**96-well assay plate, single use**

**Who needs it**
- Biochemistry labs and screening groups that run fluorescence assays, by hand and by robot.
- Samples are pipetted in, left to react and read from above. The plate is then thrown away.

**Goals**
- A bright well must not show up in its neighbours' readings.
- A drop spilt across one well's edge must not run into the next well.
- Each well takes 300 µL with at least 1 mm of free wall above it.
- Washer tubes need 5 mm clear, down to the floor.
- The user can see which end is column 1.
- Plates stack at least 1 mm into each other and lift apart freely.

**Must fit (ANSI/SLAS 1 to 4)**
- Base 127.76 × 85.48 mm, ±0.25; corners R3.18 ±1.6.
- Flange 6.10 ±0.38 mm high, its ledge at least 1.27 mm wide.
- Top at 14.35 ±0.25 mm.
- 8 × 12 wells at 9 mm pitch; A1 is 14.38 mm from the left and 11.24 mm from the back.
- Lids on the market, which hang 6.5 mm down and suit tops of 122.5–124.5 × 80.5–82.3 mm. The plate also stacks on other plates with such tops.
- Adhesive films 78 mm wide, peeling at about 0.4 N/mm.

**Loads and environment**
- Film pressed on with 100 N.
- Robot squeeze of 26 N at the middle of the long sides.
- Centrifuge at 1,000 g, 300 µL in every well, held under the base edge only.
- −20 °C freezer to 60 °C incubator.
- Water, buffers, ethanol, dilute bleach.

**Business**
- 500,000 a year.
- Factory cost at most €0.70, tooling included.
- At most 60 g, for freight and waste.
- We are a labware firm with moulding, forming, machining, bonding and packing in house. Toolmakers, sheet and film converters, printers and metal shops supply the rest.

# The design

**What the brief fixes**

The standards set the outside, the top plane and the well grid. I can choose the well, what lies between wells, and how the field hangs from the base edge. The hardest load is the centrifuge. The liquid is 96 × 0.3 = 28.8 g; with a 46 g plate that makes 74.8 g, or 0.0748 × 1,000 × 9.81 ≈ 734 N, all carried to the skirt.

**Keeping light and liquid in one well**

1. *Separate chimneys in a sunken tray.* The simple alternative is a solid block with 96 holes. Filling the gaps would add (109 × 73.2 − 96 × π × 3.95²) × 10.9 mm ≈ 36 cm³, less the links already there. That is over 30 g more and breaks the 60 g limit. With chimneys, two walls part neighbouring wells, mostly with air between them, and a drop that crosses a rim can fall onto the web below.

2. *Black, not white or clear.* White walls would scatter light back and raise the background in fluorescence. About 1% carbon black absorbs it.

3. *One piece with solid floors.* Reading is from above, so a clear bonded bottom gains nothing. It would add a second part, a joint and a leak risk against a €0.70 aim.

**Sharing out 9 mm of pitch and 14.35 mm of height**

4. *Across.* The bore is 6.5 mm and the rim 7.8 mm outside, which leaves a 0.65 mm wall and a 1.2 mm gap at the top. With 0.5° of draft the wall grows to 0.84 mm at the floor and the gap shrinks to 1.0 mm. The mouth is rounded R0.1, leaving a flat land 0.55 mm wide for the film.

5. *Down.* The floor is 1.2 mm thick and hangs 2.0 mm above the bench, so the well is 14.35 − 3.2 = 11.15 mm deep and holds 359 µL to the brim. The 2.0 mm comes from stacking: the rims below reach 1.65 mm up into the plate above, so a floor at 1.5 mm would hit them.

**Carrying the field to the skirt**

6. *Links between the tubes.* A bare 1.2 mm web is too limp for the liquid alone: 283 N over 109 × 73.2 mm is 0.035 MPa, and with a modulus of about 3,200 MPa a supported plate in pure bending would sag 0.084 × 0.035 × 73.2⁴ / (3,200 × 1.2³) ≈ 15 mm. Stretching would hold back part of that, but at the price of drawing the border inward. So 172 links join the tubes and 40 more tie the outer wells to the tray wall. They rise 10.9 mm from the web and stop 0.25 mm below the rims. They are 0.6 mm thick at the top and 0.8 mm at the web.

7. *Rounded link roots.* Polystyrene is notch-sensitive, so both roots of every link get R0.45. I estimate 34 MPa there in the centrifuge, against a strength of about 45 MPa, and 0.6 mm of sag. Both are still to be tested.

8. *A cored border.* Left solid, the border would be 6.8 mm thick at the ends. Cooling time goes with thickness squared, so that is about 30 times the time of a 1.2 mm wall. I core it from below to 1.2 mm, with a 0.9 mm tray wall.

9. *Forty ribs across the channel.* They sit in line with the links and back the skirt. Take 26 N midway between two ribs 8.4 mm apart, with the skirt as a loose strip: 26 × 8.4 / 4 = 54.6 N·mm over 6.1 × 1.2² / 6 = 1.46 mm³ gives 37 MPa, before the ledge helps.

**Nest, lid and stack**

10. *Skirt.* It is 6.1 mm high with 1° of draft. Draft takes 0.21 mm off the length at the ledge, inside the ±0.25 mm; 1.5° would take 0.32 mm.

11. *Deck.* The upper body is 122.9 × 81 mm at its foot and 122.6 × 80.7 mm at the top, inside the lid range throughout. A lid resting on the rims ends 1.75 mm above the ledge. Two corners at the column 1 end are cut 7.5 mm at 45°; they mark that end and can key a matching lid. A short rib crosses the channel at each cut, where it is narrowest.

12. *Stacking seat.* The ribs are notched 1.4 mm deep to form a seat of 124.6 × 82.4 mm, 0.1 mm over the largest permitted top, with 20° lead-ins that run out into the skirt, so there is no ledge to perch on. The plate rests on the deck below at 14.1 mm, not on the sealing rims, and 0.35 mm remains between floors and rims.

**Material and process**

13. *Medical polystyrene.* Polypropylene resists more solvents but shrinks about 1.5%, or 1.9 mm over the length. Polystyrene at 0.5% shrinks 0.64 mm, which is far easier to hold within ±0.25 mm.

14. *Injection moulding.* Thermoforming has a cheaper tool, but each 81 mm² cell of sheet must also cover about 224 mm² of well wall. A 1 mm sheet would thin to about 0.27 mm on average. At 500,000 a year a hardened steel mould is justified. At an estimated 20 s a shot, one cavity needs about 2,800 hours a year.

**What the mould asks for**

- Straight pull, parted at the skirt's resting edge; at least 0.5° of draft and no undercuts.
- Polished core pins for the bores. Links fill the narrowest gaps, where steel would be a thin fin.
- Gate under the middle of the web, between four wells. Melt runs 58.7 mm out to a corner well and 11 mm up, alike for all four corners.
- A short sprue, drilled off in a cone 3.5 mm across and 1.05 mm deep. The web rises by the same cone above, so it stays 1.2 mm thick, measured upright. The scar stays off the bench.
- Thirteen ejector marks, 2.4 mm across and sunk 0.1 mm, on the deck and clear of the rims.

**Bought in**

- Resin and black colour, mould, bags and cartons. The plate has no bought parts.

**From resin to carton**

1. Blend resin and colour; mould and eject.
2. Drill off the sprue in a jig.
3. Check footprint, flatness and rims.
4. Stack and pack. Nothing is joined.

**Check against the brief**

- Crosstalk: to be tested.
- Spilt drop: to be tested. The pockets between the chimneys catch it, but where a link spans the 1.2 mm gap, only 0.25 mm below the rims, a drop could bridge to the next well. If it does, the links must stop lower and the centrifuge estimate be redone.
- 300 µL with 1 mm free: met; (359 − 300) / 33 mm² = 1.8 mm.
- 5 mm clear: met; 5.9 mm at the narrowest, inside the floor chamfer.
- Column 1 visible: met by the cut corners.
- Stacking: met on its own kind; 1.4 mm deep with at least 0.84 mm of play a side. On the largest permitted top only 0.05 mm a side is left, and the base tolerance can take 0.125 mm, so the plate could jam. The seat must be widened towards the skirt before release, and that fit tested.
- Base, flange, top and grid: met at nominal size. Corners are R1.7 at the foot and R1.59 at the ledge, just inside the limit; the ledge has at least 1.5 mm of flat. Draft leaves only 0.04 mm of the length tolerance at the ledge, so shrinkage must be tuned.
- Lids: met at nominal size for lids without keyed corners; keyed ones are to be tested.
- Sealing film: the rims are flat and in one plane; the seal is to be tested.
- 100 N on the film: to be tested; it is a seventh of the centrifuge load, but less evenly spread.
- 26 N squeeze: met at room temperature by the sum above, 37 against 45 MPa; not shown at 60 °C, where polystyrene can lose more than that margin. The skirt must be worked out with the strength at that heat, thickened if it falls short, and tested.
- 1,000 g: to be tested.
- −20 to 60 °C and the listed liquids: met for the material, which softens near 90 °C; freezing with full wells, and ethanol on a stressed plate, are to be tested.
- 500,000 a year: to be tested; it rests on the 20 s cycle.
- 60 g: met, 46 g.
- €0.70: not costed; resin, press time, the mould's share, drilling and packing have yet to be added up. One piece, one resin and no joining serve it.

**Trade-offs I accept**

- The centrifuge margin is thin: 45 / 34 puts the limit near 1,300 g.
- The rectangular skirt enters a nest either way round, and there is no lettering.
- Peeling a film takes up to 0.4 × 78 = 31 N at the end borders, and the plate weighs 0.45 N. The user must hold it down.
- Drilling the sprue is an extra stroke per plate. A valve gate would remove it, at the price of a dearer mould.
- Beside the short corner ribs the mould steel is only about 0.5 mm thick at its tip.
- The plate cannot be autoclaved or take ketones or chlorinated solvents.

design.py (build123d, millimetres) builds the pieces and their assembly, and ends with product, the parts list, where each made piece names the folder of its shop programs. Its other words: bodies: what moves as one, the first standing still; order: each copy with the way it comes from, and how far; carries: the load of its use; yearly: how many are made in a year; spec: the ratings, loads, sizes and flows of such a product.

FILE: design.py
"""Black 96-well assay plate with 350 µL chimney wells: one polystyrene moulding."""
from math import radians, sqrt, tan

from build123d import *


# Skirt: SBS plate, the footprint of ANSI/SLAS 1 with the medium flange of ANSI/SLAS 3
length, width = 127.76, 85.48
skirt_height = 6.1
corner_radius = 1.7  # 1.6 to 4.8
edge_radius = 0.3
side_draft = 1  # of skirt and deck
wall = 1.2

# Deck: SBS top, which a lid goes over; length and width at its foot
deck_length, deck_width = 122.9, 81
deck_height = 14.1  # the face that plates stack on
key_cut, key_radius = 7.5, 0.6  # two cut corners mark column 1 and key the lid

# Wells 96: ANSI/SLAS 4, centred, so that A1 lies 14.38 and 11.24 from the edges
columns, rows, pitch = 12, 8, 9
rim_height = 14.35  # ANSI/SLAS 2; a film seals on the flat, proud rims
rim_diameter = 7.8
bore, mouth_radius = 6.5, 0.1
link_width = 0.6
link_radius = 0.45  # at both roots of every link
well_depth = 11.15
floor = wall  # well floors and the web between them, which feeds the wells with melt
floor_chamfer = 0.2
draft = 0.5  # of wells, ribs and tray

# Tray: the sunken field in which the wells stand; it catches what spills
tray_length, tray_width, tray_corner = 109, 73.2, 0.8
tray_wall = 0.9

# Ribs under the deck, one at each end of every row and column, back the skirt and seat the plate in a stack
rib_width, rib_toe = 0.6, 45
seat_length, seat_width = 124.6, 82.4  # takes any SBS top, up to 124.5 x 82.3
stack_depth, stack_lead_in = 1.4, 20

# Gate dimple under the middle of the web, between four wells: the cone of the drill that takes off the sprue
dimple_diameter, dimple_angle = 3.5, 118

# Ejector marks on the deck
mark_diameter = 2.4
mark_depth = 0.1
mark_x, mark_y = 57.3, 38.3
front_marks, front_spacing = 5, 2 * pitch
end_marks, end_spacing = 3, 3 * pitch
back_marks, back_spacing = 2, 10 * pitch  # the marks at the column 12 end mirror the others

floor_top = rim_height - well_depth
floor_bottom = floor_top - floor
deck_rise = deck_height - skirt_height
deck_taper = deck_rise * tan(radians(side_draft))
well_taper = well_depth * tan(radians(draft))
dimple_depth = dimple_diameter / 2 / tan(radians(dimple_angle / 2))


def frame(inset=0):
    """Deck and skirt as one solid block, `inset` inside their outer faces."""
    with BuildPart() as block:
        with BuildSketch(Plane.XY.offset(skirt_height - inset)):
            RectangleRounded(deck_length - 2 * inset, deck_width - 2 * inset, corner_radius - inset / 2)
        extrude(amount=deck_rise, taper=side_draft)
        for side in (1, -1):
            outward = Vector(-1, side, 0).normalized()
            foot = Vector(key_cut - deck_length / 2, side * deck_width / 2, skirt_height) - outward * inset
            split(bisect_by=Plane(foot, z_dir=outward + Vector(0, 0, tan(radians(side_draft)))), keep=Keep.BOTTOM)
            key_face = block.faces().sort_by(Axis(foot, outward))[-1]
            fillet(key_face.edges().sort_by(Axis.Z)[1:3], key_radius)
        with BuildSketch():
            RectangleRounded(length - 2 * inset, width - 2 * inset, corner_radius - inset / 2)
        extrude(amount=skirt_height - inset, taper=side_draft)
        ledge, top = block.faces().filter_by(Plane.XY).sort_by(Axis.Z)[-2:]
        fillet(ledge.edges() + top.edges(), edge_radius)
    return block.part


def tray(bottom, outset=0):
    """The sunken field as a solid block down to `bottom`, `outset` outside its walls."""
    with BuildPart() as block:
        with BuildSketch(Plane.XY.offset(deck_height)):
            RectangleRounded(tray_length + 2 * outset, tray_width + 2 * outset, tray_corner + outset)
        extrude(amount=bottom - deck_height, taper=draft)
        fillet(block.edges().group_by(Axis.Z)[0], edge_radius)
    return block.part


def rib(span, tip, tip_z, root_z):
    """A drafted rib along x, `tip` thick at its free edge."""
    root = tip + 2 * abs(root_z - tip_z) * tan(radians(draft))
    with BuildPart() as blade:
        with BuildSketch(Plane.YZ):
            Polygon((-tip / 2, tip_z), (tip / 2, tip_z), (root / 2, root_z), (-root / 2, root_z), align=None)
        extrude(amount=span / 2, both=True)
    return blade.part


def stacking_ribs():
    """Ribs in line with the links, notched for the plate below"""
    with BuildPart() as ribs:
        with GridLocations(pitch, 0, columns, 1):
            add(rib(width, rib_width, 0, deck_height), rotation=(0, 0, 90))
        with GridLocations(0, pitch, 1, rows):
            add(rib(length, rib_width, 0, deck_height))

        # Seat for its deck, with a lead-in that runs out into the skirt, and relief over its rims
        flare = stack_depth * tan(radians(stack_lead_in))
        with BuildSketch():
            Rectangle(seat_length + 2 * flare, seat_width + 2 * flare)
        extrude(amount=stack_depth, taper=stack_lead_in, mode=Mode.SUBTRACT)
        with BuildSketch(Plane.XY.offset(stack_depth)):
            Rectangle(tray_length + 2 * tray_wall, tray_width + 2 * tray_wall)
        extrude(amount=floor_bottom - stack_depth, taper=rib_toe, mode=Mode.SUBTRACT)
    return ribs.part


def underside():
    """The room under the plate"""
    with BuildPart() as room:
        add(frame(wall))
        add(tray(floor_bottom, tray_wall), mode=Mode.SUBTRACT)
        add(stacking_ribs(), mode=Mode.SUBTRACT)

        # A short rib ties each cut corner to the tray
        for side in (1, -1):
            with Locations(Location((-tray_length / 2, side * tray_width / 2, 0), -45 * side)):
                add(rib(4 * wall, tray_wall, skirt_height, deck_height), mode=Mode.SUBTRACT)
    return room.part


def border_link():
    """The outer half of a link, rounded into a strip of the tray wall, which faces -x at the origin."""
    gap = (tray_width - rows * pitch) / 2
    with BuildPart() as tee:
        add(rib(2 * gap, link_width, deck_height, floor_top))
        with Locations((link_width / 2, 0)):
            add(rib(2 * (link_width + link_radius), link_width, deck_height, floor_top), rotation=(0, 0, 90))
        fillet(tee.edges().sort_by_distance((0, 0, skirt_height))[:2], link_radius)
    return tee.part


def chimney():
    """The outside of one well, with its flat rim and half of each of its four links."""
    with BuildPart() as post:
        with BuildSketch(Plane.XY.offset(floor_top)):
            Circle(rim_diameter / 2 + well_taper)
        extrude(amount=well_depth, taper=draft)
        for turn in (0, 90):
            add(rib(pitch, link_width, deck_height, floor_top), rotation=(0, 0, turn))
        fillet(post.edges().filter_by(GeomType.BSPLINE), link_radius)
    return post.part


def well():
    """The inside of one well: flat floor, tapered bore, rounded mouth; 359 µL to the brim."""
    with BuildPart() as cup:
        with BuildSketch(Plane.XZ) as section:
            Polygon((0, floor_top), (bore / 2 - well_taper, floor_top), (bore / 2, rim_height),
                    (rim_diameter / 2, rim_height), (0, rim_height + wall), align=None)
            fillet(section.vertices().group_by(Axis.X)[2], mouth_radius)
            chamfer(section.vertices().group_by(Axis.X)[1], floor_chamfer)
        revolve(axis=Axis.Z)
    return cup.part


def make_plate():
    with BuildPart() as plate:
        # Skirt, deck and tray, cored out from below to an even wall
        add(frame())
        add(tray(floor_top), mode=Mode.SUBTRACT)
        fillet(plate.faces().sort_by(Axis.Z)[-1].inner_wires()[0].edges(), edge_radius)
        add(underside(), mode=Mode.SUBTRACT)

        # Gate dimple: sunk below and raised above, so that the web keeps its thickness
        for level, mode in ((floor_top, Mode.ADD), (floor_bottom, Mode.SUBTRACT)):
            with Locations((0, 0, level + dimple_depth / 2)):
                Cone(dimple_diameter / 2, 0, dimple_depth, mode=mode)

        # Ejector marks
        with BuildSketch(Plane.XY.offset(deck_height)):
            with Locations((0, -mark_y)), GridLocations(front_spacing, 0, front_marks, 1):
                Circle(mark_diameter / 2)
            with Locations((0, mark_y)), GridLocations(back_spacing, 0, back_marks, 1):
                Circle(mark_diameter / 2)
            with GridLocations(2 * mark_x, end_spacing, 2, end_marks):
                Circle(mark_diameter / 2)
        extrude(amount=-mark_depth, mode=Mode.SUBTRACT)

        # Links along the rows and columns tie the wells to each other and to the deck
        # The feet of links and the roots of ribs are drawn sharp, without the tool's small radius
        for span, count, turn in ((tray_length, rows, 0), (tray_width, columns, 90)):
            with PolarLocations(span / 2, 2, turn), GridLocations(0, pitch, 1, count):
                add(border_link())

        # Wells
        with GridLocations(pitch, pitch, columns, rows):
            add(chimney())
            add(well(), mode=Mode.SUBTRACT)
    return plate.part


if __name__ == "__main__":
    plate = make_plate()
    assembly = Compound(children=[
        Location((0, 0, 0)) * plate,  # Plate-1
    ])

grams = 46
weight = round(grams * 0.00981, 2)
skirt_side = [0, -width / 2, skirt_height / 2]
deck_side = [0, -(deck_width - deck_taper) / 2, skirt_height + deck_rise / 2]
well_a1 = [-(columns - 1) * pitch / 2, (rows - 1) * pitch / 2, rim_height]
film_width, adhesion = 78, 0.4


def peel_curve():
    """Travel and force: the film holds by the width that is stuck to the border and to each column of rims."""
    outer, inner = rim_diameter / 2, bore / 2 + mouth_radius
    stuck = [(-deck_length / 2, 0), (1 - deck_length / 2, film_width), (-tray_length / 2, film_width)]
    for column in range(columns // 2):
        for x in (-outer, -inner, 1 - inner, inner - 1, inner, outer):
            land = 2 * (sqrt(outer**2 - x**2) - sqrt(max(inner**2 - x**2, 0)))
            stuck.append((well_a1[0] + column * pitch + x, film_width - tray_width + rows * land))
    stuck += [(-x, across) for x, across in reversed(stuck)]
    return [[round(x + deck_length / 2, 2), round(adhesion * across, 1)] for x, across in stuck]


product = {
    "name": "Black 96-well assay plate, 350 µL",
    "yearly": 500000,
    # The resin is polystyrene made opaque with about 1% carbon black, named by its base grade
    "pieces": {"Plate": {"folder": "plate", "material": "PS medical", "finish": "black plastic"}},
    "bodies": {"plate": ["Plate-1"]},
    "order": [{"put": ["Plate-1"]}],
    "carries": [{"on": ["Plate-1"], "newtons": 100}],  # a hand presses a film onto the rims
    "spec": {
        "size": [length, width, rim_height],
        "grams": grams,
        "mates": [["Plate-1", "SBS plate"], ["Plate-1", "SBS top"], ["Plate-1", "wells 96"], ["Plate-1", "pitch 9"]],
        "wetted": ["Plate-1"],
        "meets": ["water", "ethanol", "bleach"],
        "range_c": [-20, 60],
        "rcf": 1000,  # a spin-down in a plate centrifuge, with 300 µL in each well
        "loads": [{"on": "Plate-1", "newtons": 26, "way": [0, 1, 0], "at": skirt_side}],
        # Tips, lid and film are other ware: the hand holds them, and "at" is where they meet the plate
        "acts": [
            {"act": "plate grip", "mate": "gripper", "from": 0, "to": 0.2, "grip": "Plate-1", "at": skirt_side,
             "by": ["rubber pads on the ribbed skirt"], "curve": [[0, 0], [0.2, 12]], "source": "usual values"},
            {"act": "lift", "mate": "bench", "from": 0, "to": 30, "grip": "Plate-1", "at": skirt_side,
             "by": ["weight"], "curve": [[0, 0], [0.2, weight], [30, weight]], "source": "worked"},
            {"act": "plate in nest", "mate": "SBS nest", "from": 0, "to": 5, "grip": "Plate-1", "at": deck_side,
             "by": ["weight", "the nest's spring on the skirt"],
             "curve": [[0, -weight], [1, -weight], [2, 3], [3, 1], [4.8, 1], [5, 5]], "source": "usual values"},
            {"act": "tips into wells", "mate": "tip 200", "from": 0, "to": well_depth, "at": well_a1, "hold": "Plate-1",
             "by": ["the well's floor stops the tip"], "curve": [[0, 0], [well_depth - 0.2, 0], [well_depth, 1]],
             "source": "usual values"},
            {"act": "plate lid", "mate": "SBS lid", "from": 0, "to": 10, "at": deck_side, "hold": "Plate-1",
             "by": ["the lid's weight"], "curve": [[0, 0], [0.2, 0.2], [10, 0.2]], "source": "usual values"},
            {"act": "wipe film on", "mate": "sealing film", "from": 0, "to": deck_length, "at": well_a1, "hold": "Plate-1",
             "by": ["adhesive", "the paddle's drag"], "curve": [[0, 0], [2, 8], [deck_length, 8]], "source": "usual values"},
            {"act": "seal peel", "mate": "sealing film", "from": 0, "to": deck_length, "at": well_a1, "hold": "Plate-1",
             "by": ["adhesive"], "curve": peel_curve(), "source": "worked"},
        ],
    },
}
